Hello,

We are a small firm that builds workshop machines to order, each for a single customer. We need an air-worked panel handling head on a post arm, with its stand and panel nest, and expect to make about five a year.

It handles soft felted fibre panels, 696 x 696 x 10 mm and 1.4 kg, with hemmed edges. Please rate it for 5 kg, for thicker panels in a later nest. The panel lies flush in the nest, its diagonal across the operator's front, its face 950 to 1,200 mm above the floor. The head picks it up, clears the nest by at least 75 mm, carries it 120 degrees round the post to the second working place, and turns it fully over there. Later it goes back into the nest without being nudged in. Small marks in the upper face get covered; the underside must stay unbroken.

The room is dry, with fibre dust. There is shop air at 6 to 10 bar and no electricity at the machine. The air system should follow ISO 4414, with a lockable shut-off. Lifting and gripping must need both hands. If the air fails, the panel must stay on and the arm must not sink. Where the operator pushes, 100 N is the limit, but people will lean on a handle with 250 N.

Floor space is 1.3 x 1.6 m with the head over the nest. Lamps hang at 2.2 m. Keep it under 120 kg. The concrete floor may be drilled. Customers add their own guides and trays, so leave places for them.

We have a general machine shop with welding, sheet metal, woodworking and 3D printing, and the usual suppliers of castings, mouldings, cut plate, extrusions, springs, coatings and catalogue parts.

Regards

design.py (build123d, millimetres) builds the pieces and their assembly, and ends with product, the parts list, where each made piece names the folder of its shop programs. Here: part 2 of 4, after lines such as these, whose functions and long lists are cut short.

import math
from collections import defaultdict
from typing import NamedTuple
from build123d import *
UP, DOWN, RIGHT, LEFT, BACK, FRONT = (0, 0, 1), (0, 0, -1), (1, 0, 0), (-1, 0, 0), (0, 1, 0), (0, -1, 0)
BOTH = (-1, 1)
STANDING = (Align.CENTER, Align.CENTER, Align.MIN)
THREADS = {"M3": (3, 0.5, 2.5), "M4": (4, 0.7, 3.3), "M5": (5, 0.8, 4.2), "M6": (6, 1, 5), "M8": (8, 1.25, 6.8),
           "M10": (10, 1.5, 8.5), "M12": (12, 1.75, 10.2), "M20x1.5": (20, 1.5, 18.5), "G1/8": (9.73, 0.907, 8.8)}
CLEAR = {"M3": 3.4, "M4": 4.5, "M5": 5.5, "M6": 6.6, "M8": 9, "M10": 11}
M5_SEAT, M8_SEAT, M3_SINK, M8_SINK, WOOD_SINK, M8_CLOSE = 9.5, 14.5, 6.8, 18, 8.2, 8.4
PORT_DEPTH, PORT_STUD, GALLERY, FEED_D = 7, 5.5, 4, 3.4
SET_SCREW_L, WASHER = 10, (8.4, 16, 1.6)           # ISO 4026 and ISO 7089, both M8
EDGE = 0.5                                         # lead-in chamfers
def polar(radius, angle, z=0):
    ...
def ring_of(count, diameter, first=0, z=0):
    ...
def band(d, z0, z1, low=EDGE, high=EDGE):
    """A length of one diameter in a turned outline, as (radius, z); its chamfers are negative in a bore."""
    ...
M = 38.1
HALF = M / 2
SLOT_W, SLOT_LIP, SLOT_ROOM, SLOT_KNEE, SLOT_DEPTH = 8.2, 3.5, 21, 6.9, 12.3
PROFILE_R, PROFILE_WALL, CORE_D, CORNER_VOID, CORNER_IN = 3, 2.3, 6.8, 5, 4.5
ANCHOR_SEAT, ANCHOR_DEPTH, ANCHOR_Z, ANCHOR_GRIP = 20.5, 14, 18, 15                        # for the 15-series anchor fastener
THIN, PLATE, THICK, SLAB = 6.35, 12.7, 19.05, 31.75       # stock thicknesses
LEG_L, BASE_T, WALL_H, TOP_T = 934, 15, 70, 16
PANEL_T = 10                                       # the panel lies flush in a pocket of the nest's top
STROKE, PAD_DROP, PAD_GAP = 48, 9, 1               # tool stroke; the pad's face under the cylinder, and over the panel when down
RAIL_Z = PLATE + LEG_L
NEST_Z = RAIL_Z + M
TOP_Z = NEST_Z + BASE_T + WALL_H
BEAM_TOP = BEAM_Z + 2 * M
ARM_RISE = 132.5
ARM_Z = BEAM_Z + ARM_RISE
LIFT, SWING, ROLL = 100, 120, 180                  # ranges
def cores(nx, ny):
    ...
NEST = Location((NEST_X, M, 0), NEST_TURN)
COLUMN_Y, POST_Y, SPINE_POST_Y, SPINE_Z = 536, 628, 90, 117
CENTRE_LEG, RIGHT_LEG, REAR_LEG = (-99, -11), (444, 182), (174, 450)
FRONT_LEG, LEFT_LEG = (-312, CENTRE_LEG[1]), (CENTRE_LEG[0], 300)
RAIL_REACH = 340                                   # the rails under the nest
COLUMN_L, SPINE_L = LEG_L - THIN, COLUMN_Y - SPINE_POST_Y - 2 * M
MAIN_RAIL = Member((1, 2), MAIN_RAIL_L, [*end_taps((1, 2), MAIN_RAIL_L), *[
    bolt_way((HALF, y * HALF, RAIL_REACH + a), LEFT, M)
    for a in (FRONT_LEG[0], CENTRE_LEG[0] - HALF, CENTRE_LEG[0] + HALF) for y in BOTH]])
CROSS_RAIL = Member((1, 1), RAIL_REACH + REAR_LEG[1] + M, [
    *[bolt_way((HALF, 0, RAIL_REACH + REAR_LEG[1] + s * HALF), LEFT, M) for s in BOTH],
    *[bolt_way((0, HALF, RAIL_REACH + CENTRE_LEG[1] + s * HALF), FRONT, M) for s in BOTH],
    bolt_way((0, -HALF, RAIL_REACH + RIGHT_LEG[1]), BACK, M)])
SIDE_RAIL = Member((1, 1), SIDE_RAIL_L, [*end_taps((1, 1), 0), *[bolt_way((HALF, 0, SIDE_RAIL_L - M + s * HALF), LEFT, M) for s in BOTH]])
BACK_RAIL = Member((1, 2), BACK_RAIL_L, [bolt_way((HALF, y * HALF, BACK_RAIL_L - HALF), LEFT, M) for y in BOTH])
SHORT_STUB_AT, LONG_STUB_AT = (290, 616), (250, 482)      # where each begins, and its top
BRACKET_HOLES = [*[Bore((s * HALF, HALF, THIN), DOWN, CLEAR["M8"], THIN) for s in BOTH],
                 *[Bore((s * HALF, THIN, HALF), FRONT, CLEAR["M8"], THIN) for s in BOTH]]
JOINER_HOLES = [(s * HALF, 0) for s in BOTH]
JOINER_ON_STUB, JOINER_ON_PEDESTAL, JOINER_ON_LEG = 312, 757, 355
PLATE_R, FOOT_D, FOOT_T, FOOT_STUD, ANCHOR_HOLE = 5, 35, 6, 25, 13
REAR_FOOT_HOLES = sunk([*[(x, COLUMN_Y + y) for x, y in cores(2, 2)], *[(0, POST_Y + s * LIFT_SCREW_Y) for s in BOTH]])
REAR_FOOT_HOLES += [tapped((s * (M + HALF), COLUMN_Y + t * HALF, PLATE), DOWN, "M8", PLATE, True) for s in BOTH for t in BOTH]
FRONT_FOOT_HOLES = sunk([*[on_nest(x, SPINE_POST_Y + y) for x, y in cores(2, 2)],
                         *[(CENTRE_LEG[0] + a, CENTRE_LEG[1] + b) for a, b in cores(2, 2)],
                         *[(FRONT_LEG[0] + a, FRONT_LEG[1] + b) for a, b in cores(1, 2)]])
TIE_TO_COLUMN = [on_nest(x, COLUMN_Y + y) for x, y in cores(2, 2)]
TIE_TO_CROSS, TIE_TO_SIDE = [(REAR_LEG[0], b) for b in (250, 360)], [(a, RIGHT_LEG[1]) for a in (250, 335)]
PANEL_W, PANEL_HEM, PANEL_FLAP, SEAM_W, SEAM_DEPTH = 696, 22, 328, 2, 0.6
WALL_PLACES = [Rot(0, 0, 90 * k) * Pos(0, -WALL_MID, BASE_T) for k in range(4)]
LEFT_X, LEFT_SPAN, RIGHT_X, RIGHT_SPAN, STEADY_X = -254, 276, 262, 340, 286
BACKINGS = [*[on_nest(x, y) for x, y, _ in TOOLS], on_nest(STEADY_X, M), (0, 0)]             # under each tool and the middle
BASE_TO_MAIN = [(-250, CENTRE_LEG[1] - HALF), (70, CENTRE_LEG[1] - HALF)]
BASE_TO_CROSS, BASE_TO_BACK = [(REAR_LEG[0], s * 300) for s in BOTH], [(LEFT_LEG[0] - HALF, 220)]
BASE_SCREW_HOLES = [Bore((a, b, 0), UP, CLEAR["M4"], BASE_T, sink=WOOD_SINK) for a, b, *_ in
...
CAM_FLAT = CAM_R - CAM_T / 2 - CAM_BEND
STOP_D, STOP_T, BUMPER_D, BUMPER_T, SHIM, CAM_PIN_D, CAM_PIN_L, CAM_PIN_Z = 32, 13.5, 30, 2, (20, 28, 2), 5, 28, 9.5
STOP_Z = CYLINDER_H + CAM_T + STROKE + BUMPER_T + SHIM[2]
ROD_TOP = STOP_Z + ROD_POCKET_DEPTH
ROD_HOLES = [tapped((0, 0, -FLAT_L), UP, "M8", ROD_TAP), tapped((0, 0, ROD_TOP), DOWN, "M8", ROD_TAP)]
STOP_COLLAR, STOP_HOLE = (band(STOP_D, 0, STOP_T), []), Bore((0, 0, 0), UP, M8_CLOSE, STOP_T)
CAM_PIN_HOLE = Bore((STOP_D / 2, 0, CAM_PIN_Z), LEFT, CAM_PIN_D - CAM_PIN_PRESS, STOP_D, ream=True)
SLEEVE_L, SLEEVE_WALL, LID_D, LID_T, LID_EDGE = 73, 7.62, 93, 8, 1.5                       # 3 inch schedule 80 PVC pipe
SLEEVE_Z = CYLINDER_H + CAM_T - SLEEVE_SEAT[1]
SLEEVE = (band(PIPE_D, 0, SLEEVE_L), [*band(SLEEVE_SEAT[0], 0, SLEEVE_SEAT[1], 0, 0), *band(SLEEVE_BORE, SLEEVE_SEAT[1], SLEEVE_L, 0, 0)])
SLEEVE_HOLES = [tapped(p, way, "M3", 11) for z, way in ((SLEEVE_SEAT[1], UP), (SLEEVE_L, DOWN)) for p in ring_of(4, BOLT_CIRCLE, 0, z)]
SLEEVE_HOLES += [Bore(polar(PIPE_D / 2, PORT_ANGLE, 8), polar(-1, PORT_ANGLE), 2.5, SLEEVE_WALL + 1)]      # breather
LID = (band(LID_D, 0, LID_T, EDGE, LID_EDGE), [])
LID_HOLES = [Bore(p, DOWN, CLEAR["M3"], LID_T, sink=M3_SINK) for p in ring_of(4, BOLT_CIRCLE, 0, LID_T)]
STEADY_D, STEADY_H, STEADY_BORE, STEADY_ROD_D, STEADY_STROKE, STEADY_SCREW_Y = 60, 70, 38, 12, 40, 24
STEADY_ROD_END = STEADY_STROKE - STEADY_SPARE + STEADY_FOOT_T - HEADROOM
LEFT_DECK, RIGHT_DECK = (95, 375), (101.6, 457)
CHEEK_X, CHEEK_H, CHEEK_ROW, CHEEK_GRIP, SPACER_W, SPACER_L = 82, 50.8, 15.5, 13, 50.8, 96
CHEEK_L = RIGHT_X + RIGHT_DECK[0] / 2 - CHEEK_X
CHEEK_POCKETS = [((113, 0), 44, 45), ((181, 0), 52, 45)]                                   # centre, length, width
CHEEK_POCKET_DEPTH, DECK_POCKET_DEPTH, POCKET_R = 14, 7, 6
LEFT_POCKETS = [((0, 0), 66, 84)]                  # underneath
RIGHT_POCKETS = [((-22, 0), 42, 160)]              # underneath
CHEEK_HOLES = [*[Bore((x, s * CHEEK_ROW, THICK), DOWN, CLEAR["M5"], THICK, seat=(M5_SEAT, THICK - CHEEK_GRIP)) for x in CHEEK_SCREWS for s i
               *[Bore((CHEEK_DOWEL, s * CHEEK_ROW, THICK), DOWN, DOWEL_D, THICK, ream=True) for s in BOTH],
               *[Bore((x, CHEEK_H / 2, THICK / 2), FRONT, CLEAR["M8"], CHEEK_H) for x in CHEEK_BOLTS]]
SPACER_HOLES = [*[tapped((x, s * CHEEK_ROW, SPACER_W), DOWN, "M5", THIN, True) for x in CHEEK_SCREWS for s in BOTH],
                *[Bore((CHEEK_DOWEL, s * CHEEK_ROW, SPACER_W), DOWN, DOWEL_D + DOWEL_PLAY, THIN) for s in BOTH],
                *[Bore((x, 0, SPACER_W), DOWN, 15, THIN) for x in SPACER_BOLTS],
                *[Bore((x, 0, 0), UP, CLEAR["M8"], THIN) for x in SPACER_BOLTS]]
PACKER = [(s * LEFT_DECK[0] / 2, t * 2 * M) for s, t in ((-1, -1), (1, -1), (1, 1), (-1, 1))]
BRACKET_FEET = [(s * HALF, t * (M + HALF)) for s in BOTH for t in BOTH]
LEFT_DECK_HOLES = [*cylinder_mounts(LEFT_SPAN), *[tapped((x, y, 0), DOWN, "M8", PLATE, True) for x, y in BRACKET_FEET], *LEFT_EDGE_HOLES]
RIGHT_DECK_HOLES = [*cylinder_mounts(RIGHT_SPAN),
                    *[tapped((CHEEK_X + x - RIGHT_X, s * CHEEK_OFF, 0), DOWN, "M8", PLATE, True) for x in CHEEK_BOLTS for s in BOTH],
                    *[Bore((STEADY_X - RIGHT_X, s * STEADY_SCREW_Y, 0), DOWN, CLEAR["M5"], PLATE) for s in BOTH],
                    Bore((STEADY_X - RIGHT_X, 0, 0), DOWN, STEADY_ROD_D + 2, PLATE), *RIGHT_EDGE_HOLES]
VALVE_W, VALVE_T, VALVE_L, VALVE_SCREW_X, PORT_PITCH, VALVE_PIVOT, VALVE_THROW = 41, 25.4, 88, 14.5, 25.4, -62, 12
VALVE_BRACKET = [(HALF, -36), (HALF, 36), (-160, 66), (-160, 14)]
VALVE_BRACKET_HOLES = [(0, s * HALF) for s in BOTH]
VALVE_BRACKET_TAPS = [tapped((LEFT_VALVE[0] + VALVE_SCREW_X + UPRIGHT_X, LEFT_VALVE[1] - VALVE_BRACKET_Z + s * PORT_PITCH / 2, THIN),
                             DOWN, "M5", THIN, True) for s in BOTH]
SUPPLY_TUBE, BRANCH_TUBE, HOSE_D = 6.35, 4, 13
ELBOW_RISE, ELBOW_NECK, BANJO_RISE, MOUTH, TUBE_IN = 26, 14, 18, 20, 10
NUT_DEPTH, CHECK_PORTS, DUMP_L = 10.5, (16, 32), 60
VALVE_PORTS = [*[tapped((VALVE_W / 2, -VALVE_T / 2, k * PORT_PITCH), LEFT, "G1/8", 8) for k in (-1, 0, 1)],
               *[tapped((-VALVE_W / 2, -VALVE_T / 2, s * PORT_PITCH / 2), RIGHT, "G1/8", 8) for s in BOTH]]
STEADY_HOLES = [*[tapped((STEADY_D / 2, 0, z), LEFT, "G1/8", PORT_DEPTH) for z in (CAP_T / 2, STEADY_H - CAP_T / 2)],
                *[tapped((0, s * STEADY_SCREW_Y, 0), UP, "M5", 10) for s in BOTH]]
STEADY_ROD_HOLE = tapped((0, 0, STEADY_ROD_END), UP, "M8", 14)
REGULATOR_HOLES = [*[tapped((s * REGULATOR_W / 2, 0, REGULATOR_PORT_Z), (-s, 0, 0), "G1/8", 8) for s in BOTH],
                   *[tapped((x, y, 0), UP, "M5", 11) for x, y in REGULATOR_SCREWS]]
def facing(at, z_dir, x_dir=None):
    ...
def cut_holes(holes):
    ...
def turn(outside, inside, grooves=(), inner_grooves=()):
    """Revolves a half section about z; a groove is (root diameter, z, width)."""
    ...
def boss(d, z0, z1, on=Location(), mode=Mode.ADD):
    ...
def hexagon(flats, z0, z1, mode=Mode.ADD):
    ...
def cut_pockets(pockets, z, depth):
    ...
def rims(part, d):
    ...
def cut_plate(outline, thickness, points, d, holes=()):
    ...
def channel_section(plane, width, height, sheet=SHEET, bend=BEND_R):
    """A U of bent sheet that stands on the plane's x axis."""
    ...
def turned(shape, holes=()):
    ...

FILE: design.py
def make_pivot_bush():
    return turned(PIVOT_BUSH)


def make_post_plug():
    return turned(POST_PLUG, PLUG_HOLES)


def make_foot_guard():
    return turned((band(GUARD_D, 0, GUARD_L, 0, 0), band(GUARD_D - 2 * GUARD_WALL, 0, GUARD_L, 0, 0)), GUARD_HOLES)


def make_lift_base():
    return turned(LIFT_BASE, LIFT_BASE_HOLES)


def make_front_collar():
    return turned(COLLAR, COLLAR_HOLES)


def track_outline():
    """Half a turn of the rear collar's rim, in which the stop screw runs."""
    with BuildSketch() as track:
        with Locations((TRACK_END, 0)):
            Rectangle(COLLAR_D, 2 * COLLAR_D, align=(Align.MIN, Align.CENTER))
        Circle(TRACK_R, mode=Mode.SUBTRACT)
        fillet(track.vertices().sort_by_distance((0, 0, 0))[:2], TRACK_CORNER)
    return track.sketch


def make_rear_collar():
    with BuildPart() as collar:
        turn(*COLLAR)
        extrude(Pos(0, 0, COLLAR_W) * track_outline(), TRACK_DEPTH, DOWN, mode=Mode.SUBTRACT)
        cut_holes(COLLAR_HOLES)
    return collar.part


# ---------------------------------------------------------------- head

def make_tube_plate():
    with BuildPart() as plate:
        Box(TUBE_PLATE_W, TUBE_PLATE_H, SLAB, align=(Align.CENTER, Align.MIN, Align.MIN))
        with Locations((0, ARM_RISE)):
            Hole(BUSH_SEAT / 2)
        chamfer(rims(plate, BUSH_SEAT), EDGE)
        cut_holes(TUBE_PLATE_HOLES)
    return plate.part


def make_top_bar():
    with BuildPart() as bar:
        Box(TUBE_PLATE_W, BAR_L, PLATE, align=STANDING)
        Box(NOTCH_W, BAR_L, NOTCH_H, align=STANDING, mode=Mode.SUBTRACT)
        cut_holes(TOP_BAR_HOLES)
    return bar.part


def make_brake_band():
    """A hoop over the arm; its left foot lies on the saddle, and its right one stands off for the spring."""
    with BuildPart() as hoop:
        with BuildSketch(Plane.XZ) as section:
            with Locations((0, ARM_OVER)):
                Circle(BAND_R + BAND_T)
                Circle(BAND_R, mode=Mode.SUBTRACT)
                Rectangle(2 * BAND_END_X, ARM_OVER, align=(Align.CENTER, Align.MAX), mode=Mode.SUBTRACT)
            for side, foot in zip(BOTH, (SADDLE_H, SADDLE_H + BAND_LIFT)):
                leg = [(side * x, z) for x, z in ((BAND_R, ARM_OVER), (BAND_R, foot), (BAND_END_X, foot), (BAND_END_X, foot + BAND_T),
                                                  (BAND_R + BAND_T, foot + BAND_T), (BAND_R + BAND_T, ARM_OVER))]
                Polygon(*leg[::side], align=None)
                fillet(section.vertices().sort_by_distance(leg[4])[0], BAND_BEND)
                fillet(section.vertices().sort_by_distance(leg[1])[0], BAND_BEND + BAND_T)
        extrude(amount=BAND_W / 2, both=True)
        with GridLocations(2 * BAND_SCREW_X, 0, 2, 1):
            Hole(CLEAR["M8"] / 2)
    return hoop.part


def make_brake_saddle():
    with BuildPart() as saddle:
        with BuildSketch():
            Rectangle(2 * BAND_END_X, SADDLE_H, align=(Align.CENTER, Align.MIN))
            with Locations((0, ARM_OVER)):
                Circle(JOURNAL_D / 2, mode=Mode.SUBTRACT)
        extrude(amount=BAND_W)
        cut_holes(SADDLE_HOLES)
    return saddle.part


def make_brake_spring():
    return make_ring(BRAKE_SPRING["outer"] - 2 * BRAKE_SPRING["wire"], BRAKE_SPRING["outer"], BRAKE_SPRING["fitted_length"])


def outrigger(deck, span, pockets, holes):
    with BuildPart() as plate:
        with BuildSketch():
            Rectangle(*deck)
        extrude(amount=-PLATE)
        with GridLocations(0, span, 1, 2):
            CounterBoreHole(PAD_ROOM / 2, STRIPPER_SEAT[0] / 2, STRIPPER_SEAT[1])
        cut_pockets(pockets, -PLATE, DECK_POCKET_DEPTH)
        cut_holes(holes)
    return plate.part


def make_left_outrigger():
    return outrigger(LEFT_DECK, LEFT_SPAN, LEFT_POCKETS, LEFT_DECK_HOLES)


def make_right_outrigger():
    return outrigger(RIGHT_DECK, RIGHT_SPAN, RIGHT_POCKETS, RIGHT_DECK_HOLES)


def make_packer():
    return cut_plate(PACKER, THIN, BRACKET_FEET, CLEAR["M8"])


def make_cheek():
    with BuildPart() as cheek:
        Box(CHEEK_L, CHEEK_H, THICK, align=(Align.MIN, Align.CENTER, Align.MIN))
        cut_pockets(CHEEK_POCKETS, 0, CHEEK_POCKET_DEPTH)
        cut_holes(CHEEK_HOLES)
    return cheek.part


def make_spacer():
    with BuildPart() as spacer:
        with BuildSketch(Plane.YZ):
            with Locations((0, SPACER_W / 2)):
                Rectangle(SPACER_W, SPACER_W)
                Rectangle(SPACER_W - 2 * THIN, SPACER_W - 2 * THIN, mode=Mode.SUBTRACT)
        extrude(amount=SPACER_L)
        cut_holes(SPACER_HOLES)
    return spacer.part


def make_lever_block():
    with BuildPart() as block:
        with Locations((0, M)):
            Box(2 * M, M + LEVER_BLOCK_LOW, THICK, align=(Align.CENTER, Align.MAX, Align.MIN))
        cut_holes(LEVER_BLOCK_HOLES)
    return block.part


def make_lever():
    return turned(LEVER)


def make_valve_bracket():
    return cut_plate(VALVE_BRACKET, THIN, VALVE_BRACKET_HOLES, CLEAR["M8"], VALVE_BRACKET_TAPS)


def make_manifold():
    with BuildPart() as block:
        Box(MANIFOLD_W, MANIFOLD_H, MANIFOLD_T, align=(Align.CENTER, Align.MIN, Align.MIN))
        cut_holes(MANIFOLD_HOLES)
    return block.part


# ---------------------------------------------------------------- tools

def cam_slot():
    """The path of a pin across and up a cheek: straight, then aslant for the twist."""
    aside, down = CAM_R * math.tan(math.radians(TWIST / 2)), STOP_Z + CAM_PIN_Z - CYLINDER_H - STROKE
    knee, slant = Vector(-aside, down + TWIST_L), Vector(2 * aside / TWIST_L, -1)
    with BuildSketch() as slot:
        with BuildLine():
            FilletPolyline((-aside, CAM_H + CAM_SLOT), knee, knee + slant * (TWIST_L + FULL_STROKE - STROKE), radius=CAM_PIN_D)
            offset(amount=CAM_SLOT / 2)
        make_face()
    return slot.sketch


def cam_disc():
    """Notched for the sleeve's four screws, which key it, and cut away beside the cheeks."""
    with BuildSketch() as disc:
        Circle(CAM_D / 2)
        with PolarLocations(CAM_FLAT - CAM_T, 2):
            Rectangle(CAM_D, CAM_W + 2 * CAM_RELIEF, align=(Align.MIN, Align.CENTER), mode=Mode.SUBTRACT)
        Rectangle(2 * CAM_FLAT, CAM_W)
        fillet([v for v in disc.vertices() if math.isclose(abs(v.X), CAM_FLAT - CAM_T)], CAM_RELIEF_R)
        with PolarLocations((BOLT_CIRCLE + CAM_RELIEF) / 2, 4, CAM_TURN):
            SlotCenterToCenter(CAM_RELIEF, CLEAR["M3"], mode=Mode.SUBTRACT)
    return disc.sketch


def make_twist_cam():
    with BuildPart() as cam:
        extrude(channel_section(Plane.XZ, 2 * CAM_R + CAM_T, CAM_H, CAM_T, CAM_BEND), CAM_W / 2, both=True)
        extrude(cam_disc(), CAM_T)
        Hole(CAM_HOLE / 2)
        for side in BOTH:
            extrude(Plane((0, 0, 0), (0, side, 0), (side, 0, 0)) * cam_slot(), CAM_D, (side, 0, 0), mode=Mode.SUBTRACT)
    return cam.part


def make_stop_collar():
    with BuildPart() as collar:
        turn(*STOP_COLLAR)
        cut_pockets([ROD_POCKET], 0, ROD_POCKET_DEPTH)
        cut_holes([STOP_HOLE, CAM_PIN_HOLE])
    return collar.part


def make_needle_pad():
    with BuildPart() as pad:
        turn(*NEEDLE_PAD)
        cut_pockets([ROD_POCKET], PAD_T - ROD_POCKET_DEPTH, ROD_POCKET_DEPTH)
        cut_holes([PAD_HOLE, *NEEDLE_HOLES])
    return pad.part


def make_stripper_ring():
    return turned(STRIPPER)


def make_sleeve():
    return turned(SLEEVE, SLEEVE_HOLES)


def make_lid():
    return turned(LID, LID_HOLES)


# ---------------------------------------------------------------- bought: fasteners and seals

def make_cap_screw(d, length):
    head, key = {3: (5.5, 2.5), 5: (8.5, 4), 8: (13, 6)}[d]       # ISO 4762
    with BuildPart() as screw:
        turn([*band(d, -length, 0, min(0.6, 0.12 * d), 0), *band(head, 0, d, 0, 0.09 * d)], [])
        hexagon(key, 0.45 * d, d, Mode.SUBTRACT)
    return screw.part


def make_button_screw(length, d=8):
    with BuildPart() as screw:                                     # ISO 7380
        turn([*band(d, -length, 0, min(0.6, 0.12 * d), 0), *[(r * d / 8, z * d / 8) for r, z in ((7, 0), (7, 0.7), (6.3, 1.8), (2.9, 4.4))]], [])
        hexagon(5 * d / 8, 0.22 * d, 0.55 * d, Mode.SUBTRACT)
    return screw.part


def make_sunk_screw(d, length):
    with BuildPart() as screw:                                     # ISO 10642
        turn([*band(d, -length, -0.62 * d, 0.1 * d, 0), (1.12 * d, 0)], [])
        hexagon({3: 2, 8: 5}[d], -0.44 * d, 0, Mode.SUBTRACT)
    return screw.part


def make_set_screw(d=8, length=SET_SCREW_L):
    with BuildPart() as screw:                                     # ISO 4026
        turn(band(d, -length, 0, min(0.6, 0.12 * d), 0), [])
        hexagon(d / 2, -0.39 * length, 0, Mode.SUBTRACT)
    return screw.part


def make_wood_screw():
    return turned(([(0.15, -40), (2, -35.2), (2, -2), (4, 0)], []))


def make_cover_screw():
    with BuildPart() as screw:
        turn([(0.5, -9.5), (1.75, -7), (1.75, 0), *band(7, 0, 2.6, 0, 1)], [])
        with Locations(Pos(0, 0, 2.6), Location((0, 0, 2.6), 90)):
            Box(3.6, 0.8, 3, mode=Mode.SUBTRACT)
    return screw.part


def make_dog_screw():
    with BuildPart() as screw:                                     # DIN 915 M8 x 12
        turn([*band(DOG_D, -DOG_SCREW_L, DOG_L - DOG_SCREW_L, 0.3, 0), *band(8, DOG_L - DOG_SCREW_L, 0, 0, 0)], [])
        hexagon(4, -3.9, 0, Mode.SUBTRACT)
    return screw.part


def make_thin_nut(d):
    flats = {8: 13, 12: 18, 20: 30}[d]                             # ISO 4035
    with BuildPart() as nut:
        turn([(flats / 2, 0), (0.578 * flats, 0.09 * d), (0.578 * flats, 0.41 * d), (flats / 2, d / 2)], band(d, 0, d / 2, 0, 0))
        hexagon(flats, 0, d / 2, Mode.INTERSECT)
    return nut.part


def make_brake_nut():
    with BuildPart() as nut:                                       # ISO 7040 M8
        turn([(6.5, 0), (7.51, 0.8), (7.51, 6), (6.5, 6.8), (6.1, 6.8), (5.2, 9.2)], band(8, 0, 9.2, 0, 0))
        hexagon(13, 0, 9.2, Mode.INTERSECT)
    return nut.part


def make_brake_stud():
    return turned((band(8, -BRAKE_STUD, 0, 0.6, 0), []))


def make_brake_lining():
    with BuildPart() as lining:
        with BuildSketch(Plane.XZ):
            Circle(BAND_R)
            Circle(JOURNAL_D / 2, mode=Mode.SUBTRACT)
            Rectangle(2 * BAND_END_X, ARM_OVER, align=(Align.CENTER, Align.MAX), mode=Mode.SUBTRACT)
        extrude(amount=BAND_W / 2, both=True)
    return lining.part


def make_t_nut(d):
    """Slides along x under the lips of a slot whose face is z = 0."""
    with BuildPart() as nut:
        with BuildSketch(Plane.YZ):
            Polygon((8, -SLOT_LIP), (-8, -SLOT_LIP), (-8, -8), (-5.5, -NUT_DEPTH), (5.5, -NUT_DEPTH), (8, -8), align=None)
        extrude(amount=10, both=True)
        Hole(d / 2)
    return nut.part


def make_anchor():
    """Lies in a profile's counterbore; its screw stands on the z axis."""
    with BuildPart() as anchor:
        boss(ANCHOR_SEAT, -ANCHOR_DEPTH / 2, ANCHOR_DEPTH / 2 - 0.5, facing((0, 0, ANCHOR_Z), RIGHT))
        split(bisect_by=Plane.XY.offset(ANCHOR_GRIP), keep=Keep.BOTTOM)
        Hole(4.2)
    return anchor.part


def make_o_ring(bore, cord):
    with BuildPart() as ring:
        Torus((bore + cord) / 2, cord / 2)
    return ring.part


def make_ring(bore, d, width):
    return turned((band(d, 0, width, 0, 0), band(bore, 0, width, 0, 0)))


def make_dowel(d, length):
    return turned((band(d, 0, length, d / 10, d / 10), []))        # ISO 2338, or ISO 8734 if hardened


def make_needle():
    return turned(([*band(NEEDLE_D, 0, NEEDLE_L - 2, 0.1, 0), (0.1, NEEDLE_L)], []))

def make_grommet(hole, wall):
    return turned(([*band(hole + 3, -wall - 1.5, -wall, 1, 0), *band(hole, -wall, 0, 0, 0), *band(hole + 5, 0, 2, 0, 1)],
                   band(hole - 4, -wall - 1.5, 2, 0, 0)))


def make_stud_pad(d, height, stud):
    """A levelling foot, rubber foot or buffer, with its M8 stud toward -z."""
    return turned(([*band(8, -stud, 0, 0.6, 0), *band(d, 0, height, 1, 1)], []))


def make_end_cap():
    with BuildPart() as cap:
        with BuildSketch():
            RectangleRounded(M, 2 * M, PROFILE_R)
        extrude(amount=END_CAP_T)
        chamfer(cap.edges().group_by(Axis.Z)[-1], 1)
        for core, d in zip(cores(1, 2), END_CAP_PEGS):
            boss(d, -10, 0, Pos(*core))
    return cap.part


def make_knob():
    crown = KNOB_L - KNOB_D / 2
    with BuildPart() as knob:
        with BuildSketch(Plane.XZ):
            with BuildLine():
                shoulder = (KNOB_D / 2 * math.cos(math.radians(10)), crown - KNOB_D / 2 * math.sin(math.radians(10)))
                Polyline((0, KNOB_L), (0, 0), (KNOB_NECK / 2, 0), shoulder)
                ThreePointArc(shoulder, (KNOB_D / 2, crown), (0, KNOB_L))
            make_face()
        revolve(axis=Axis.Z)
        Hole(6, LEVER_STUD + 4)
    return knob.part


def make_bead_chain():
    """Hangs from its eye on the tower, past the right valve, and is wound round the lever."""
    coil, drop, root = (LEVER_D + BEAD_D) / 2, LEVER_Z - TOWER_TOP, TOWER_W / 2 + THICK + 5 - CHAIN_X
    with BuildLine() as run:
        Spline((4, -6, 2), (10, -20, 2), (17, -37, -11), (25, -50, -29), (32, -53, -49), (44, -53, -74), (59, -45, -102),
               (root - 1, -24, drop + 11), (root, 0, drop + 7), (root, HALF, drop + coil))
    hung = run.edges()[0]
    count = round(hung.length / BEAD_PITCH)
    step = BEAD_PITCH / coil
    wound = [Vector(root + 0.3 * k, HALF + coil * math.sin(k * step), drop + coil * math.cos(k * step)) for k in range(round(6.5 * math.pi / step) + 1)]
    beads = [*[hung @ (k / count) for k in range(count)], *wound, *[wound[-1] + Vector(0, 0, -k * BEAD_PITCH) for k in range(1, 11)]]
    with BuildPart() as chain:
        boss(15, 0, CHAIN_EYE_T)
        Hole(CLEAR["M5"] / 2)
        with Locations(*beads):
            Sphere(BEAD_D / 2, rotation=(0, 90, 0))
        add([Solid.make_cylinder(0.4, (b - a).length - 1, Plane(a + (b - a).normalized() / 2, z_dir=b - a)) for a, b in zip(beads, beads[1:])])
    return chain.part


def make_panel():
    """Hemmed along two edges, with two flaps that meet in a mitre."""
    edge = PANEL_W / 2
    with BuildPart() as panel:
        Box(PANEL_W, PANEL_W, PANEL_T, align=STANDING)
        with BuildSketch(Plane.XY.offset(PANEL_T)):
            for inset in (PANEL_HEM, PANEL_FLAP):
                with Locations((inset - edge, inset - edge)):
                    Rectangle(PANEL_W, SEAM_W, align=Align.MIN)
                    Rectangle(SEAM_W, PANEL_W, align=Align.MIN)
            with Locations(Location((-edge, -edge), 45)):
                Rectangle(PANEL_FLAP * math.sqrt(2) + SEAM_W, SEAM_W, align=(Align.MIN, Align.CENTER))
        extrude(amount=-SEAM_DEPTH, mode=Mode.SUBTRACT)
    return panel.part


def plunger_body():
    """Its nose on z = 0; the pin's collar runs in the chamber."""
    turn(band(20, 0, PLUNGER_THREAD, 1, 0), [])
    hexagon(22, PLUNGER_THREAD, PLUNGER_L)
    boss(PIN_D, 0, PLUNGER_L, mode=Mode.SUBTRACT)
    boss(14, 20, 24 + PIN_TRAVEL, mode=Mode.SUBTRACT)


def plunger_pin(top):
    return [*band(PIN_D - PIN_PLAY, -PIN_TRAVEL, 20, 1, 0), *band(13.9, 20, 24, 0, 0), *band(PIN_D - PIN_PLAY, 24, top, 0, 0)]


def make_index_plunger():
    with BuildPart() as body:
        plunger_body()
    return body.part


def make_lock_pin():
    (d, length), z = PLUNGER_KNOB, PLUNGER_L + 0.5
    return turned(([*plunger_pin(z), *band(18, z, z + length / 2, 0, 0), *band(d, z + length / 2, z + length, 3, 3)], []))


def make_post_lock():
    d, length = LOCK_CYLINDER
    with BuildPart() as body:
        plunger_body()
        boss(d, PLUNGER_L, PLUNGER_L + length)
        boss(3, PLUNGER_L, PLUNGER_L + length, mode=Mode.SUBTRACT)
        boss(BRANCH_TUBE + 0.2, PLUNGER_L + length - TUBE_IN - 1, PLUNGER_L + length, mode=Mode.SUBTRACT)
    return body.part


def make_post_lock_pin():
    return turned((plunger_pin(PLUNGER_THREAD - 1), []))


def make_shock_absorber():
    with BuildPart() as body:
        turn(band(20, 0, SHOCK_L, 1, 1), [])
        boss(6.1, 0, 10, mode=Mode.SUBTRACT)
        boss(12, 10, 18 + SHOCK_STROKE, mode=Mode.SUBTRACT)
        hexagon(8, SHOCK_L - 5, SHOCK_L, Mode.SUBTRACT)
    return body.part


def make_shock_rod():
    d, height = SHOCK_BUTTON
    return turned(([*band(d, -height, 0, 1.5, 0), *band(6, 0, 10 + SHOCK_STROKE, 0, 0), *band(11.9, 10 + SHOCK_STROKE, 17 + SHOCK_STROKE, 0, 0)], []))


# ---------------------------------------------------------------- bought: pipe and air parts

def make_pipe_elbow():
    """The axes of its sockets, toward -z and -y, meet at the origin."""
    with BuildPart() as elbow:
        with BuildSketch(Plane.XY.offset(-ELBOW_R)):
            Circle(ELBOW_D / 2)
            Circle(PIPE_D / 2 - PIPE_WALL, mode=Mode.SUBTRACT)
        revolve(axis=Axis((0, -ELBOW_R, -ELBOW_R), RIGHT), revolution_arc=90)
        with BuildPart(mode=Mode.PRIVATE) as socket:
            boss(ELBOW_BAND_D, ELBOW_FACE - ELBOW_BAND_L, ELBOW_FACE)
            fillet(rims(socket, ELBOW_BAND_D), 3)
            boss(ELBOW_D, ELBOW_R, ELBOW_FACE)
            boss(SOCKET_D, ELBOW_R, ELBOW_FACE, mode=Mode.SUBTRACT)
        with Locations(facing((0, 0, 0), DOWN, RIGHT), facing((0, 0, 0), FRONT, RIGHT)):
            add(socket.part)
    return elbow.part


def make_lift_cylinder():
    with BuildPart() as body:
        turn([*band(20, -LIFT_STUD, 0, 1, 0), *band(LIFT_BODY_D, 0, LIFT_BODY_L, 1, 3)],
             [*band(6, -LIFT_STUD, LIFT_END, 0, 0), *band(LIFT_BORE, LIFT_END, LIFT_END + LIFT_PISTON + LIFT, 0, 0),
              *band(LIFT_ROD_D + 0.1, LIFT_END + LIFT_PISTON + LIFT, LIFT_BODY_L, 0, 0)])
        boss(3, LIFT_BODY_L - LIFT_END, LIFT_BODY_L, Pos(18, 0), Mode.SUBTRACT)            # breather
    return body.part


def make_lift_rod():
    return turned(([*band(LIFT_BORE - 0.1, LIFT_END, LIFT_END + LIFT_PISTON), *band(LIFT_ROD_D, LIFT_END + LIFT_PISTON, LIFT_ROD_TOP, 0, 0),
                    *band(BEARING_BORE, LIFT_ROD_TOP, LIFT_ROD_TOP + 2 * BEARING_W, 0, 1)], []))


def make_tool_cylinder():
    """The two caps with their tie rods."""
    with BuildPart() as body:
        boss(CAP_D, 0, CAP_T)
        boss(CAP_D, CYLINDER_H - CAP_T, CYLINDER_H)
        chamfer(rims(body, CAP_D), EDGE)
        for p in ring_of(4, BOLT_CIRCLE, TIE_ANGLE):
            boss(5, CAP_T, CYLINDER_H - CAP_T, Pos(p))
        boss(BARREL_D, CAP_FLOOR, CYLINDER_H - CAP_FLOOR, mode=Mode.SUBTRACT)
        Hole(ROD_D / 2)
        boss(FEED_D, CAP_T / 2, CYLINDER_H - CAP_T / 2, Pos(polar(FEED_R, PORT_ANGLE)), Mode.SUBTRACT)
        for port in CYLINDER_PORTS:
            boss(GALLERY, 0, CAP_D / 2 - FEED_R + 3, facing(port.at, port.along), Mode.SUBTRACT)
        cut_holes(CYLINDER_PORTS + CYLINDER_MOUNTS + SLEEVE_MOUNTS)
    return body.part


def make_barrel():
    with BuildPart() as barrel:
        turn(*[band(d, CAP_FLOOR, CYLINDER_H - CAP_FLOOR, 0, 0) for d in (BARREL_D, BORE)])
    return barrel.part


def make_piston():
    return turned((band(BORE - 0.1, PISTON_Z, PISTON_Z + PISTON_T), band(ROD_FLATS + 0.1, PISTON_Z, PISTON_Z + PISTON_T, 0, 0)))


def make_piston_rod():
    with BuildPart() as rod:
        turn(band(ROD_D - ROD_PLAY, -FLAT_L, ROD_TOP), [], [(ROD_FLATS, PISTON_Z, PISTON_T)])
        with Locations((0, 0, -FLAT_L), (0, 0, ROD_TOP - FLAT_L)), GridLocations(0, ROD_FLATS + ROD_D, 1, 2):
            Box(ROD_D, ROD_D, FLAT_L, align=STANDING, mode=Mode.SUBTRACT)
        cut_holes(ROD_HOLES)
    return rod.part


def make_steady_cylinder():
    with BuildPart() as body:
        turn([*band(STEADY_D, 0, CAP_T), *band(STEADY_BORE + 4, CAP_T, STEADY_H - CAP_T, 0, 0), *band(STEADY_D, STEADY_H - CAP_T, STEADY_H)], [])
        for p in ring_of(4, STEADY_D - 9, 45):
            boss(5, CAP_T, STEADY_H - CAP_T, Pos(p))
            boss(6, STEADY_H - 2, STEADY_H, Pos(p), Mode.SUBTRACT)
        boss(STEADY_BORE, CAP_FLOOR, STEADY_H - CAP_FLOOR, mode=Mode.SUBTRACT)
        boss(STEADY_ROD_D + 0.1, 0, CAP_FLOOR, mode=Mode.SUBTRACT)
        for z in (CAP_T / 2, STEADY_H - CAP_T / 2):
            boss(8, 0, 16, facing((STEADY_D / 2, 0, z), LEFT), Mode.SUBTRACT)
        cut_holes(STEADY_HOLES)
    return body.part


def make_steady_rod():
    low = CAP_FLOOR + STEADY_STROKE
    return turned(([*band(STEADY_ROD_D, STEADY_ROD_END, low, EDGE, 0), *band(STEADY_BORE - 0.1, low, STEADY_H - CAP_FLOOR)], []), [STEADY_ROD_HOLE])


def make_valve():
    """Five ports, the spool along z, the back on y = 0."""
    with BuildPart() as valve:
        Box(VALVE_W, VALVE_T, VALVE_L, align=(Align.CENTER, Align.MAX, Align.CENTER))
        chamfer(valve.edges(), 1)
        with BuildSketch(Plane.XZ.offset(VALVE_T)):
            with Locations((-4, 0)):
                RectangleRounded(25, 58, 2)
        extrude(amount=0.4)
        for s in BOTH:
            for y in (-6, 6 - VALVE_T):
                boss(7, VALVE_L / 2, VALVE_L / 2 + 5, Pos(s * VALVE_SCREW_X, y))
            boss(CLEAR["M5"], 0, VALVE_T, facing((VALVE_SCREW_X, 0, s * PORT_PITCH / 2), FRONT), Mode.SUBTRACT)
        cut_holes(VALVE_PORTS)
    return valve.part


def make_valve_fork():
    with BuildPart() as fork:
        with Locations((0, -VALVE_T / 2, -VALVE_L / 2)):
            Box(VALVE_W - 3, VALVE_T - 3, 7, align=(Align.CENTER, Align.CENTER, Align.MAX))
            Box(22, 18, 28, align=(Align.CENTER, Align.CENTER, Align.MAX))
        fillet(fork.edges().filter_by(Axis.X).group_by(Axis.Z)[0], 7)
        with Locations((0, -VALVE_T / 2, VALVE_PIVOT)):
            Box(10.2, VALVE_T, 22, mode=Mode.SUBTRACT)
        boss(5.1, -11, 11, facing((0, -VALVE_T / 2, VALVE_PIVOT), RIGHT), Mode.SUBTRACT)
    return fork.part


def make_valve_lever():
    pivot = (0, -VALVE_T / 2, VALVE_PIVOT)
    stem = Pos(pivot) * Rot(80, 0, 0)
    with BuildPart() as lever:
        boss(14, -5, 5, facing(pivot, RIGHT))
        boss(5, -12, 12, facing(pivot, RIGHT))
        boss(4.8, 0, 68, stem)
        with Locations(stem * Pos(0, 0, 68)):
            Sphere(11)
    return lever.part


def port_stud(flats=12, height=6):
    """The R1/8 stud and the hexagon that every screwed fitting has."""
    boss(THREADS["G1/8"][0], -PORT_STUD, 0)
    hexagon(flats, 0, height)


def tube_sockets(ways, at=(0, 0, 0), wall=3):
    """Push-in sockets that point away from one place, as {way: tube}, and the passage between them."""
    hub = max(ways.values()) + wall + 1
    for way, tube in ways.items():
        boss(tube + wall, 0, MOUTH, facing(at, way))
        boss(tube + 2 * wall, 8, MOUTH - 2, facing(at, way))
    with Locations(at):
        Box(hub, hub, hub)
        Box(3.5, 3.5, 3.5, mode=Mode.SUBTRACT)
    for way, tube in ways.items():
        boss(3, 0, MOUTH, facing(at, way), Mode.SUBTRACT)
        boss(tube + 0.2, 9, MOUTH, facing(at, way), Mode.SUBTRACT)


def make_union(left, right, back, wall=3):
    """A tee, elbow or straight union, by the tube that each side takes."""
    with BuildPart() as union:
        tube_sockets({way: tube for way, tube in ((LEFT, left), (RIGHT, right), (BACK, back)) if tube}, wall=wall)
    return union.part


def make_elbow_stem():
    with BuildPart() as stem:
        port_stud()
        boss(10, 6, ELBOW_NECK)
        boss(5, ELBOW_NECK, ELBOW_NECK + 5)
        Hole(1.5)
    return stem.part


def make_elbow_swivel(tube):
    with BuildPart() as swivel:
        boss(tube + 5, ELBOW_NECK, ELBOW_RISE - 3)
        tube_sockets({RIGHT: tube}, at=(0, 0, ELBOW_RISE))
        boss(5, ELBOW_NECK, ELBOW_NECK + 5, mode=Mode.SUBTRACT)
        boss(3, ELBOW_NECK, ELBOW_RISE, mode=Mode.SUBTRACT)
    return swivel.part


def make_straight_fitting(tube):
    with BuildPart() as fitting:
        port_stud()
        boss(tube + 5, 6, MOUTH - 2)
        boss(tube + 3, 6, MOUTH)
        Hole(1.5)
        boss(tube + 0.2, 9, MOUTH, mode=Mode.SUBTRACT)
    return fitting.part


def make_speed_control():
    with BuildPart() as stem:
        port_stud()
        turn([*band(10, 6, BANJO_RISE - 6, 0, 0), *band(7, BANJO_RISE - 6, BANJO_RISE + 6, 0, 0), *band(4, BANJO_RISE + 6, 35, 0, 0), *band(9, 35, 40)], [])
        hexagon(9, BANJO_RISE + 6, BANJO_RISE + 10)
        boss(4, -PORT_STUD, BANJO_RISE + 3, mode=Mode.SUBTRACT)
        boss(3, 0, 5, facing((0, 0, BANJO_RISE), RIGHT), Mode.SUBTRACT)
    return stem.part


def make_speed_control_banjo():
    socket = facing((0, 0, BANJO_RISE), RIGHT)
    with BuildPart() as banjo:
        boss(13, BANJO_RISE - 6, BANJO_RISE + 6)
        boss(10, 0, MOUTH - 2, socket)
        boss(8, 0, MOUTH, socket)
        boss(7, BANJO_RISE - 6, BANJO_RISE + 6, mode=Mode.SUBTRACT)
        boss(3, 0, MOUTH, socket, Mode.SUBTRACT)
        boss(BRANCH_TUBE + 0.2, 9, MOUTH, socket, Mode.SUBTRACT)
    return banjo.part


def make_check_valve():
    """The banjo bolt: a socket turns it by its head, which carries the bleed button."""
    head = CHECK_PORTS[1] + 8
    with BuildPart() as valve:
        turn([*band(THREADS["G1/8"][0], -PORT_STUD, 0, 0, 0), *band(14, 0, 8, 0, 0), *band(10, 8, head + 6, 0, 0), *band(7, head + 6, head + 11, 0)], [])
        hexagon(13, head, head + 6)
        boss(5, -PORT_STUD, CHECK_PORTS[0] + 3, mode=Mode.SUBTRACT)
        for z in CHECK_PORTS:
            boss(3, 0, 6, facing((0, 0, z), RIGHT), Mode.SUBTRACT)
    return valve.part


def make_check_valve_banjo():
    with BuildPart() as banjo:
        boss(16, 8, CHECK_PORTS[1] + 8)
        for socket in (facing((0, 0, z), RIGHT) for z in CHECK_PORTS):
            boss(10, 0, MOUTH, socket)
            boss(BRANCH_TUBE + 0.2, 0, MOUTH, socket, Mode.SUBTRACT)
        boss(10, 8, CHECK_PORTS[1] + 8, mode=Mode.SUBTRACT)
    return banjo.part


def make_dump_valve():
    with BuildPart() as valve:
        port_stud(14)
        turn([*band(19, 6, 24, 1, 1), *band(11, 24, 34, 0, 0), *band(16, 34, DUMP_L)], [])
        Hole(3)
        boss(HOSE_D + 0.2, 40, DUMP_L, mode=Mode.SUBTRACT)
    return valve.part


def make_silencer():
    with BuildPart() as silencer:
        port_stud(13)
        turn([*band(9, 6, 10, 0, 0), *band(11, 10, 31, EDGE, 1)], [])
        boss(5, -PORT_STUD, 28, mode=Mode.SUBTRACT)
    return silencer.part


def make_port_plug():
    with BuildPart() as plug:
        port_stud(13, 4)
    return plug.part


def make_grease_nipple():
    with BuildPart() as nipple:
        turn([*band(6, -5, 0, EDGE, 0), *band(4, 0, 5, 0, 0), *band(6, 5, 9, 1, 1.5)], [])
        hexagon(7, 0, 3)
        Hole(0.75)
    return nipple.part


def make_filter_regulator():
    upright = facing((0, 0, REGULATOR_PORT_Z), BACK)
    with BuildPart() as unit:
        Box(REGULATOR_W, REGULATOR_W, REGULATOR_D, align=STANDING)
        boss(32, 10 - REGULATOR_DRAIN, 0, upright)                 # bowl
        boss(10, -REGULATOR_DRAIN, 0, upright)                     # drain cock
        boss(28, 0, REGULATOR_KNOB, upright)                       # setting knob
        boss(GAUGE_D, -10, 0)
        cut_holes(REGULATOR_HOLES)
        boss(GALLERY, -REGULATOR_W / 2, REGULATOR_W / 2, facing((0, 0, REGULATOR_PORT_Z), RIGHT), Mode.SUBTRACT)
    return unit.part


# ---------------------------------------------------------------- where each copy lies, and the order of assembly

places, bodies, joins, cables = defaultdict(list), defaultdict(list), [], []
sockets = {}                                       # the mouth of each push-in socket, its z pointing out


def copies(piece, body, *spots):
    """Lists copies of a piece on a body, and gives their names."""
    names = [f"{piece}-{len(places[piece]) + k + 1}" for k in range(len(spots))]
    places[piece] += spots
    bodies[body] += names
    return names


def point(place, at=(0, 0, 0)):
    return [round(v, 3) for v in (place * Pos(at)).position]


def heading(place, way=UP):
    return [round(v, 6) for v in (place * Pos(way)).position - place.position]


def mouths(place, holes, lift=0):
    """Where a screw's head or a fitting bears in each hole of a placed piece."""
    return [place * facing(h.at, -Vector(h.along)) * Pos(0, 0, lift - (h.seat[1] if h.seat else 0)) for h in holes]


def join(names, other, how):
    joins.extend([name, other, how] for name in names)


class Steps(list):
    """A run of assembly steps for the copies of one body."""

    def __init__(self, body):
        super().__init__()
        self.body = body

    def bring(self, names, way, travel):
        self.append({"put": names, "from": list(way), "travel": travel} if any("put" in s for s in self) else {"put": names})
        return names

    def put(self, piece, spots, way=UP, travel=60, body=None):
        return self.bring(copies(piece, body or self.body, *(spots if isinstance(spots, list) else [spots])), way, travel)

    def screw(self, piece, spots, travel=35):
        """Screws and fittings, each along its own axis; those that point one way go in one step."""
        ways = defaultdict(list)
        for spot in spots:
            ways[tuple(heading(spot))].append(spot)
        return [name for way, alike in ways.items() for name in self.put(piece, alike, way, travel)]

    def nuts(self, heads, grip, way, travel, piece="T-nut"):
        """T-nuts for those screws, slid in along the slot from that way."""
        return self.put(piece, [facing(point(h, (0, 0, -grip)), heading(h), way) for h in heads], way, travel)

    def lead_in(self, piece, spot, *path, body=None):
        """A piece that comes in by several straight moves, given from its place outward."""
        self.append({"put": copies(piece, body or self.body, spot), "path": path})

    def fit(self, piece, spot, how):
        names = copies(piece, self.body, spot)
        self.append({"put": names, "in_place": how})
        return names

    def unit(self, parts, spot, way, travel):
        """The parts of one bought unit, as (piece, body)."""
        return self.bring([copies(piece, body, spot)[0] for piece, body in parts], way, travel)

    def group(self, name, steps, way=UP, travel=100):
        self.append({"group": name, "steps": steps})
        self.bring(["@" + name], way, travel)

    def swivel(self, name, kind, port, toward):
        """An elbow or speed control in a port, its socket turned toward that way."""
        stem, swivel, rise = {"supply": ("Supply elbow stem", "Supply elbow", ELBOW_RISE), "branch": ("Branch elbow stem", "Branch elbow", ELBOW_RISE),
                              "speed": ("Speed control", "Speed control banjo", BANJO_RISE)}[kind]
        spot = facing(point(port), heading(port), toward)
        joins.append([*self.unit([(stem, self.body), (swivel, self.body)], spot, heading(port), 10), "press"])
        sockets[name] = spot * facing((MOUTH, 0, rise), RIGHT)

    def union(self, name, piece, spot, ways, way=UP):
        self.put(piece, spot, way, 60)
        for label, socket in ways.items():
            sockets[f"{name} {label}"] = spot * facing(Vector(socket) * MOUTH, socket)

    def anchors(self, end, face, travel):
        """Two anchor fasteners in a profile's face at x, each slid in along the other profile's slot with its screw and T-nut."""
        for t in BOTH:
            anchor, spot = Steps(self.body), end * Pos(face - ANCHOR_DEPTH / 2, t * HALF)
            label, = anchor.put("Anchor", spot)
            anchor.screw("Screw M8x25", [spot * Pos(0, 0, ANCHOR_GRIP)])
            anchor.put("T-nut", spot, heading(end, DOWN), 20)
            self.group(label.lower(), anchor, heading(end, RIGHT), travel)

    def plate(self, piece, spot, holes, thickness, way=None):
        """A plate on T-nuts that are already in their slots."""
        self.put(piece, spot, way or heading(spot), 80)
        self.screw("Button screw M8x16", plate_screws(spot, holes, thickness), 20)

    def locked(self, name, parts, spot, nut):
        """A unit with an M20 barrel, as (piece, body, how far it stands out), screwed in with its lock nut."""
        unit = Steps(parts[0][1])
        unit.bring([copies(piece, body, spot * Pos(0, 0, -out))[0] for piece, body, out in parts], UP, 0)
        unit.put("Barrel nut", spot * Pos(0, 0, nut), heading(spot, DOWN), 80)
        self.extend([{"group": name, "steps": unit}, {"put": ["@" + name], "path": [heading(spot, (0, 0, 65)), (0, 250, 0)]}])

    def bushes(self, housing, place):
        for spot in (place, place * facing((0, 0, SLAB), DOWN)):
            join(self.put("Pivot bush", spot, heading(spot, DOWN), 30), housing, "press")


def plate_screws(spot, holes, thickness):
    return [spot * Pos(x, y, thickness) for x, y in holes]


def bolts(place, member):
    return mouths(place, [h for h in member.holes if not h.thread])


def air_box(box):
    s = Steps("stand")
    tray, = s.put("Air box", box)
    join(s.screw("Box grommet", [box * facing((t * (REGULATOR_W / 2 + ELBOW_RISE), REGULATOR_Y, 0), DOWN) for t in BOTH]), tray, "snap")
    unit, seat = Steps("stand"), box * Pos(0, REGULATOR_Y, SHEET)
    unit.put("Filter regulator", seat)
    for name, port in zip(("regulator in", "regulator out"), mouths(seat, REGULATOR_HOLES[:2])):
        unit.swivel(name, "supply", port, heading(box, DOWN))
    s.group("regulator", unit, heading(box))
    s.screw("Screw M5x10", mouths(seat, REGULATOR_HOLES[2:], SHEET))
    return s


STOP_ARM = Location((0, POST_Y, STOP_ARM_Z), STOP_ARM_TURN)
SHOCKS = mouths(STOP_ARM, EAR_HOLES, SHOCK_X - EAR_OUT)
POST_LOCK = facing((M, POST_Y, POST_LOCK_Z), RIGHT, BACK)
ROLL_LOCK = facing((HALF - UPRIGHT_X, INDEX_Y, ARM_Z), RIGHT, BACK)
BRAKE = Pos(0, BRAKE_Y, BEAM_TOP)
BRAKE_SPRING_AT = BRAKE * Pos(BAND_SCREW_X, 0, SADDLE_H + BAND_LIFT + BAND_T)

def stand():
    s = Steps("stand")
    along, against, across, toward = (heading(NEST, way) for way in (RIGHT, LEFT, BACK, FRONT))
    column, spine_post = Pos(0, COLUMN_Y, PLATE), Pos(0, SPINE_POST_Y, PLATE)
    blocks = [Pos(0, POST_Y, z) for z in BLOCK_HEIGHTS]
    foot_brackets = [Location((t * M, COLUMN_Y, PLATE), -90 * t) for t in BOTH]

    spine = facing((0, COLUMN_Y - M, SPINE_Z), FRONT, UP)
    s.put("Column", column)
    s.put("Spine", spine, FRONT)
    s.anchors(spine * Rot(0, 0, 180), M, SPINE_Z)
    s.put("Spine post", spine_post, FRONT)
    s.anchors(spine * facing((0, 0, SPINE_L), DOWN, LEFT), M, SPINE_Z)
    s.put("Rear foot plate", Pos(), DOWN)
    s.put("Lift base", Pos(0, POST_Y, PLATE))
    s.screw("Sunk screw M8x30", mouths(Pos(), REAR_FOOT_HOLES[:6]))
    s.nuts([h for b in foot_brackets for h in mouths(b, BRACKET_HOLES[2:])], THIN, UP, LEG_L)
    s.put("Angle bracket", foot_brackets)
    s.screw("Button screw M8x16", [h for b in foot_brackets for h in mouths(b, BRACKET_HOLES)])
    s.put("Front foot plate", NEST, DOWN)
    s.screw("Sunk screw M8x30", mouths(NEST, FRONT_FOOT_HOLES[:4]))
    s.put("Pedestal", NEST * Pos(*CENTRE_LEG, PLATE))
    s.screw("Sunk screw M8x30", mouths(NEST, FRONT_FOOT_HOLES[4:8]))

    # Air box on the pedestal
    box = NEST * facing((CENTRE_LEG[0] - M - BOX_W / 2, CENTRE_LEG[1] + HALF + BOX_MOUNT_Z, BOX_Z), FRONT, RIGHT)
    heads = [box * facing((BOX_W / 2 - SHEET, t * BOX_MOUNT_Y, BOX_MOUNT_Z), LEFT) for t in BOTH]
    s.nuts(heads, SHEET, UP, 400)
    s.group("air box", air_box(box), against)
    s.screw("Button screw M8x12", heads, 15)
    s.put("Air box cover", box * facing((0, 0, COVER_TOP), DOWN, RIGHT), toward)
    s.screw("Cover screw", [box * facing((u * COVER_SCREW_X, t * COVER_H / 2, COVER_TOP - COVER_SCREW_IN), (0, t, 0)) for t in BOTH for u in BOTH])
    joiner = NEST * facing((CENTRE_LEG[0] + M, CENTRE_LEG[1], JOINER_ON_PEDESTAL), RIGHT, BACK)
    s.nuts(plate_screws(joiner, JOINER_HOLES, THIN), THIN, UP, 250)
    s.plate("Joining plate", joiner, JOINER_HOLES, THIN)
    s.put("Stand leg", NEST * Pos(*FRONT_LEG, PLATE))
    s.screw("Sunk screw M8x30", mouths(NEST, FRONT_FOOT_HOLES[8:]))

    # Lift cylinder, thrust bearing and post guides
    s.put("Stud seal", Pos(0, POST_Y, LIFT_Z - STUD_SEAL[1] / 2))
    s.unit([("Lift cylinder", "stand"), ("Lift rod", "ram")], Pos(0, POST_Y, LIFT_Z), UP, 30)
    s.put("Foot guard", Pos(0, POST_Y, PLATE), UP, 280)
    s.screw("Screw M5x10", mouths(Pos(0, POST_Y, PLATE), GUARD_HOLES[:1]))
    valve = facing((-LIFT_BASE_D / 2, POST_Y, PLATE + LIFT_PORT_Z), LEFT, UP)
    joins.append([*s.unit([("Check valve", "stand"), ("Check valve banjo", "stand")], valve, LEFT, 35), "press"])
    sockets["lift"], sockets["pilot"] = (valve * facing((MOUTH, 0, z), RIGHT) for z in CHECK_PORTS)
    s.unit([("Bearing outer ring", "arm"), ("Bearing inner ring", "ram")], Pos(0, POST_Y, BEARING_Z), UP, 30)
    s.put("Jam nut", Pos(0, POST_Y, BEARING_Z + BEARING_W), body="ram")                    # with thread lock
    plug = Steps("arm")
    name, = plug.put("Post plug", Pos(0, POST_Y, PLUG_Z))
    join(plug.put("Thrust washer", Pos(0, POST_Y, BEARING_Z + BEARING_W), DOWN, 30), name, "glue")
    s.group("post plug", plug)
    join(["Thrust washer-1"], "Bearing outer ring-1", "rests")
    for k, block in enumerate(blocks):
        guide = Steps("stand")
        guide.bushes(guide.put("Post block", block)[0], block)
        guide.screw("Grease nipple", mouths(block, [BLOCK_NIPPLE]))
        s.nuts(mouths(block, BLOCK_HOLES), BLOCK_EAR + BLOCK_PLAY, UP, 400)
        s.group(f"post guide {k + 1}", guide, BACK)
        s.screw("Screw M8x30", mouths(block, BLOCK_HOLES))
        if k == 0:
            s.nuts(mouths(POST_LOCK, HOLDER_HOLES[:4]), HOLDER_GRIP, UP, 400)
            s.put("Plunger block", POST_LOCK, RIGHT, 30)
            s.screw("Screw M8x30", mouths(POST_LOCK, HOLDER_HOLES[:4]), 45)
            for t in (1, -1):
                strike = facing((t * M, POST_Y + SHOCK_Y, STOP_ARM_Z + (SLAB + LIFT) / 2), (t, 0, 0), UP)
                s.nuts(plate_screws(strike, STRIKE_HOLES, STRIKE_T), STRIKE_T, UP, 400)
                s.plate("Strike plate", strike, STRIKE_HOLES, STRIKE_T)

    # Rails, with the T-nuts for the nest and the tie plate, and the outer legs
    def rail(a, b, way, top=NEST_Z):
        return NEST * facing((a, b, top - HALF), way, UP)

    def on_rails(points):
        return [NEST * Pos(a, b, NEST_Z) for a, b in points]

    def under_rails(points):
        return [NEST * facing((a, b, RAIL_Z - THIN), DOWN) for a, b in points]

    def outer_leg(name, at, turn, *loads):
        leg, spot = Steps("stand"), NEST * Location((*at, PLATE), turn)
        leg.put("Stand leg", spot)
        for x, y in cores(1, 2):
            foot, under = Steps("stand"), spot * facing((x, y, 0), DOWN)
            label, = foot.put("Levelling foot", under * Pos(0, 0, PLATE - FOOT_T))
            foot.put("Foot nut", under, UP, FOOT_STUD + 5)
            leg.group(label.lower(), foot, DOWN, 35)
        for screws, grip in loads:
            leg.nuts(screws, grip, UP, 500)
        s.group(name, leg, DOWN, 30)

    main, cross = rail(-RAIL_REACH, CENTRE_LEG[1], RIGHT), rail(REAR_LEG[0], -RAIL_REACH, BACK)
    side, back = rail(REAR_LEG[0] + HALF, RIGHT_LEG[1], RIGHT), rail(LEFT_LEG[0], CENTRE_LEG[1] + M, BACK)
    knee = NEST * facing((CENTRE_LEG[0], CENTRE_LEG[1] + M, RAIL_Z), DOWN, LEFT)
    short_knee = NEST * Location((RIGHT_LEG[0], RIGHT_LEG[1] - HALF, SHORT_STUB_AT[1]), 180)
    long_knee = NEST * Location((REAR_LEG[0] + HALF, REAR_LEG[1], LONG_STUB_AT[1]), -90)
    inlet = NEST * facing((RIGHT_LEG[0], RIGHT_LEG[1] + HALF, INLET_Z), BACK, LEFT)
    s.nuts(mouths(knee, BRACKET_HOLES[2:]), THIN, UP, 60)
    s.put("Main rail", main)
    s.nuts(on_rails(BASE_TO_MAIN), 0, against, 400)
    s.screw("Screw M8x50", bolts(main, MAIN_RAIL), 70)
    s.put("Cross rail", cross, along)
    s.screw("Screw M8x50", bolts(cross, CROSS_RAIL)[2:4], 70)
    s.nuts(on_rails(BASE_TO_CROSS), 0, toward, 700)
    s.nuts(under_rails(TIE_TO_CROSS), THIN, across, 300)
    s.put("Side rail", side, along)
    s.screw("Screw M8x50", bolts(cross, CROSS_RAIL)[4:], 70)
    s.nuts(under_rails(TIE_TO_SIDE), THIN, along, 300)
    s.put("Tie plate", NEST * Pos(0, 0, RAIL_Z - THIN), across, 400)
    s.screw("Button screw M8x25", [NEST * Pos(a, b, RAIL_Z) for a, b in TIE_TO_COLUMN])
    s.screw("Button screw M8x16", under_rails(TIE_TO_CROSS + TIE_TO_SIDE))
    outer_leg("rear leg", REAR_LEG, 0, (mouths(long_knee, BRACKET_HOLES[2:]), THIN))
    s.screw("Screw M8x50", bolts(cross, CROSS_RAIL)[:2], 70)
    outer_leg("right leg", RIGHT_LEG, 90, (mouths(short_knee, BRACKET_HOLES[2:]), THIN), (mouths(inlet, INLET_HOLES[:2]), INLET_GRIP))
    s.screw("Screw M8x50", bolts(side, SIDE_RAIL), 70)
    for bracket, piece, spot, way in ((knee, "Back rail", back, across),
                                      (short_knee, "Short stub", rail(SHORT_STUB_AT[0], RIGHT_LEG[1] - HALF - M, RIGHT, SHORT_STUB_AT[1]), along),
                                      (long_knee, "Long stub", rail(REAR_LEG[0] + M, LONG_STUB_AT[0], BACK, LONG_STUB_AT[1]), across)):
        s.put("Angle bracket", bracket, heading(bracket, BACK), 20)
        s.screw("Button screw M8x16", mouths(bracket, BRACKET_HOLES[2:]), 20)
        s.put(piece, spot, way, 320)
        s.nuts(mouths(bracket, BRACKET_HOLES[:2]), THIN, way, 320)
        s.screw("Button screw M8x16", mouths(bracket, BRACKET_HOLES[:2]))
    s.nuts(on_rails(BASE_TO_BACK), 0, across, 150)
    joiner = NEST * facing((LEFT_LEG[0], LEFT_LEG[1] - HALF, JOINER_ON_LEG), FRONT, RIGHT)
    outer_leg("left leg", LEFT_LEG, 90, (plate_screws(joiner, JOINER_HOLES, THIN), THIN))
    s.screw("Screw M8x50", bolts(back, BACK_RAIL), 70)
    s.plate("Joining plate", joiner, JOINER_HOLES, THIN)
    joiner = NEST * Location((REAR_LEG[0] + M, JOINER_ON_STUB, LONG_STUB_AT[1]), 90)
    s.nuts(plate_screws(joiner, JOINER_HOLES, THIN), THIN, toward, 100)
    s.plate("Joining plate", joiner, JOINER_HOLES, THIN, toward)

    # Air inlet
    s.put("Inlet block", inlet, across, 30)
    s.screw("Screw M8x20", mouths(inlet, INLET_HOLES[:2]))
    hose_port, tube_port = mouths(inlet, INLET_HOLES[2:4])
    s.screw("Dump valve", [hose_port])
    s.screw("Supply fitting", [tube_port])
    sockets["hose"], sockets["inlet"] = hose_port * Pos(0, 0, DUMP_L), tube_port * Pos(0, 0, MOUTH)
    return s


def nest():
    s, floor = Steps("stand"), NEST * Pos(0, 0, NEST_Z)
    base, = s.put("Nest base", floor)
    bearers = [name for wall in WALL_PLACES for name in s.put("Nest wall", floor * wall)]
    bearers += s.put("Backing block", [floor * Pos(a, b, BASE_T) for a, b in BACKINGS])
    join(bearers, base, "glue")
    s.screw("Wood screw", mouths(floor, BASE_SCREW_HOLES, -0.1), 50)
    join(bearers, *s.put("Nest top", NEST * Pos(0, 0, TOP_Z)), "glue")
    return s


def post_arm():
    """Welded in a fixture that holds the two journals square within 0.1 degree, which is 1 at the head."""
    s = Steps("arm")
    elbow, = s.put("Pipe elbow", Pos(0, POST_Y, ARM_Z))
    join(s.put("Post", Pos(0, POST_Y, POST_Z), DOWN), elbow, "weld")                       # MIG fillets round both sockets
    join(s.put("Arm", facing((0, ARM_Y, ARM_Z), BACK, RIGHT), FRONT), elbow, "weld")
    return s


def tool_cylinder(tool, at):
    """One cylinder with its cam, stop, cover and needle pad."""
    rod, lid = at * Rot(0, 0, CAM_TURN - TWIST / 2), at * Pos(0, 0, SLEEVE_Z + SLEEVE_L)
    pad, stop = rod * Pos(0, 0, -PAD_DROP), rod * Pos(0, 0, STOP_Z)
    gripper = Steps(tool)                          # each needle is bonded on the floor of its hole; a blunt pad is changed by its one screw
    name, = gripper.put("Needle pad", pad)
    join(gripper.screw("Needle", mouths(pad, NEEDLE_HOLES, -NEEDLE_HOLES[0].depth), 10), name, "glue")
    collar = Steps(tool)
    name, = collar.put("Stop collar", stop)
    join(collar.screw("Cam pin", [stop * facing((t * M8_CLOSE / 2, 0, CAM_PIN_Z), (t, 0, 0)) for t in BOTH]), name, "press")

    s = Steps("head")
    *_, name = s.bring([*copies("Tool cylinder", "head", at), *copies("Barrel", "head", at),
                        *copies("Piston", f"{tool} piston", at), *copies("Piston rod", tool, rod)], UP, 0)
    s.put("Twist cam", at * Location((0, 0, CYLINDER_H), CAM_TURN), UP, 70)
    s.put("Sleeve", at * Pos(0, 0, SLEEVE_Z), UP, 80)
    for hole, spot in zip(SLEEVE_MOUNTS, mouths(at, SLEEVE_MOUNTS)):                       # the driver passes through the mounting hole below
        s.lead_in("Screw M3x25", spot, (0, 0, -30), heading(at, (*hole.at[:2], 0)))
    join(s.put("Bumper", stop * Pos(0, 0, -SHIM[2] - BUMPER_T), body=tool), name, "press")
    s.put("Stroke shim", stop * Pos(0, 0, -SHIM[2]), body=tool)
    s.group(f"{tool} collar", collar, UP, 40)
    # Flats and cam hold the rod while its two screws are tightened; they take thread lock
    s.put("Button screw M8x25", stop * Pos(0, 0, STOP_T), body=tool)
    s.group(f"{tool} pad", gripper, DOWN, 40)
    s.put("Sunk screw M8x30", mouths(pad, [PAD_HOLE]), DOWN, body=tool)
    s.put("Lid", lid)
    s.screw("Lid screw", mouths(lid, LID_HOLES))
    for label, port, lean in zip(("up", "down"), mouths(at, CYLINDER_PORTS), (0.3, 0)):
        s.swivel(f"{tool} {label}", "speed", port, heading(at, polar(lean, PORT_ANGLE + 90, 1)))
    return s


def valve(s, name, piece, kinds, toward):
    """A lever valve with its silencers and elbows; kinds, toward: the tubes of its supply and its two outlets, and where they point."""
    v, place = Steps("head"), VALVES[name]
    v.unit([(piece, "head"), (f"{piece} fork", "head"), (f"{piece} lever", f"{name} lever")], place, FRONT, 0)
    ports = mouths(place, VALVE_PORTS)
    v.screw("Silencer", [ports[0], ports[2]])
    for label, kind, port, way in zip("PAB", kinds, (ports[1], *ports[3:]), toward):
        v.swivel(f"{name} {label}", kind, port, way)
    s.group(name, v, FRONT)
    s.screw("Screw M5x35", valve_screws(place), 45)


def valve_screws(place):
    return [place * facing((VALVE_SCREW_X, -VALVE_T, t * PORT_PITCH / 2), FRONT) for t in BOTH]
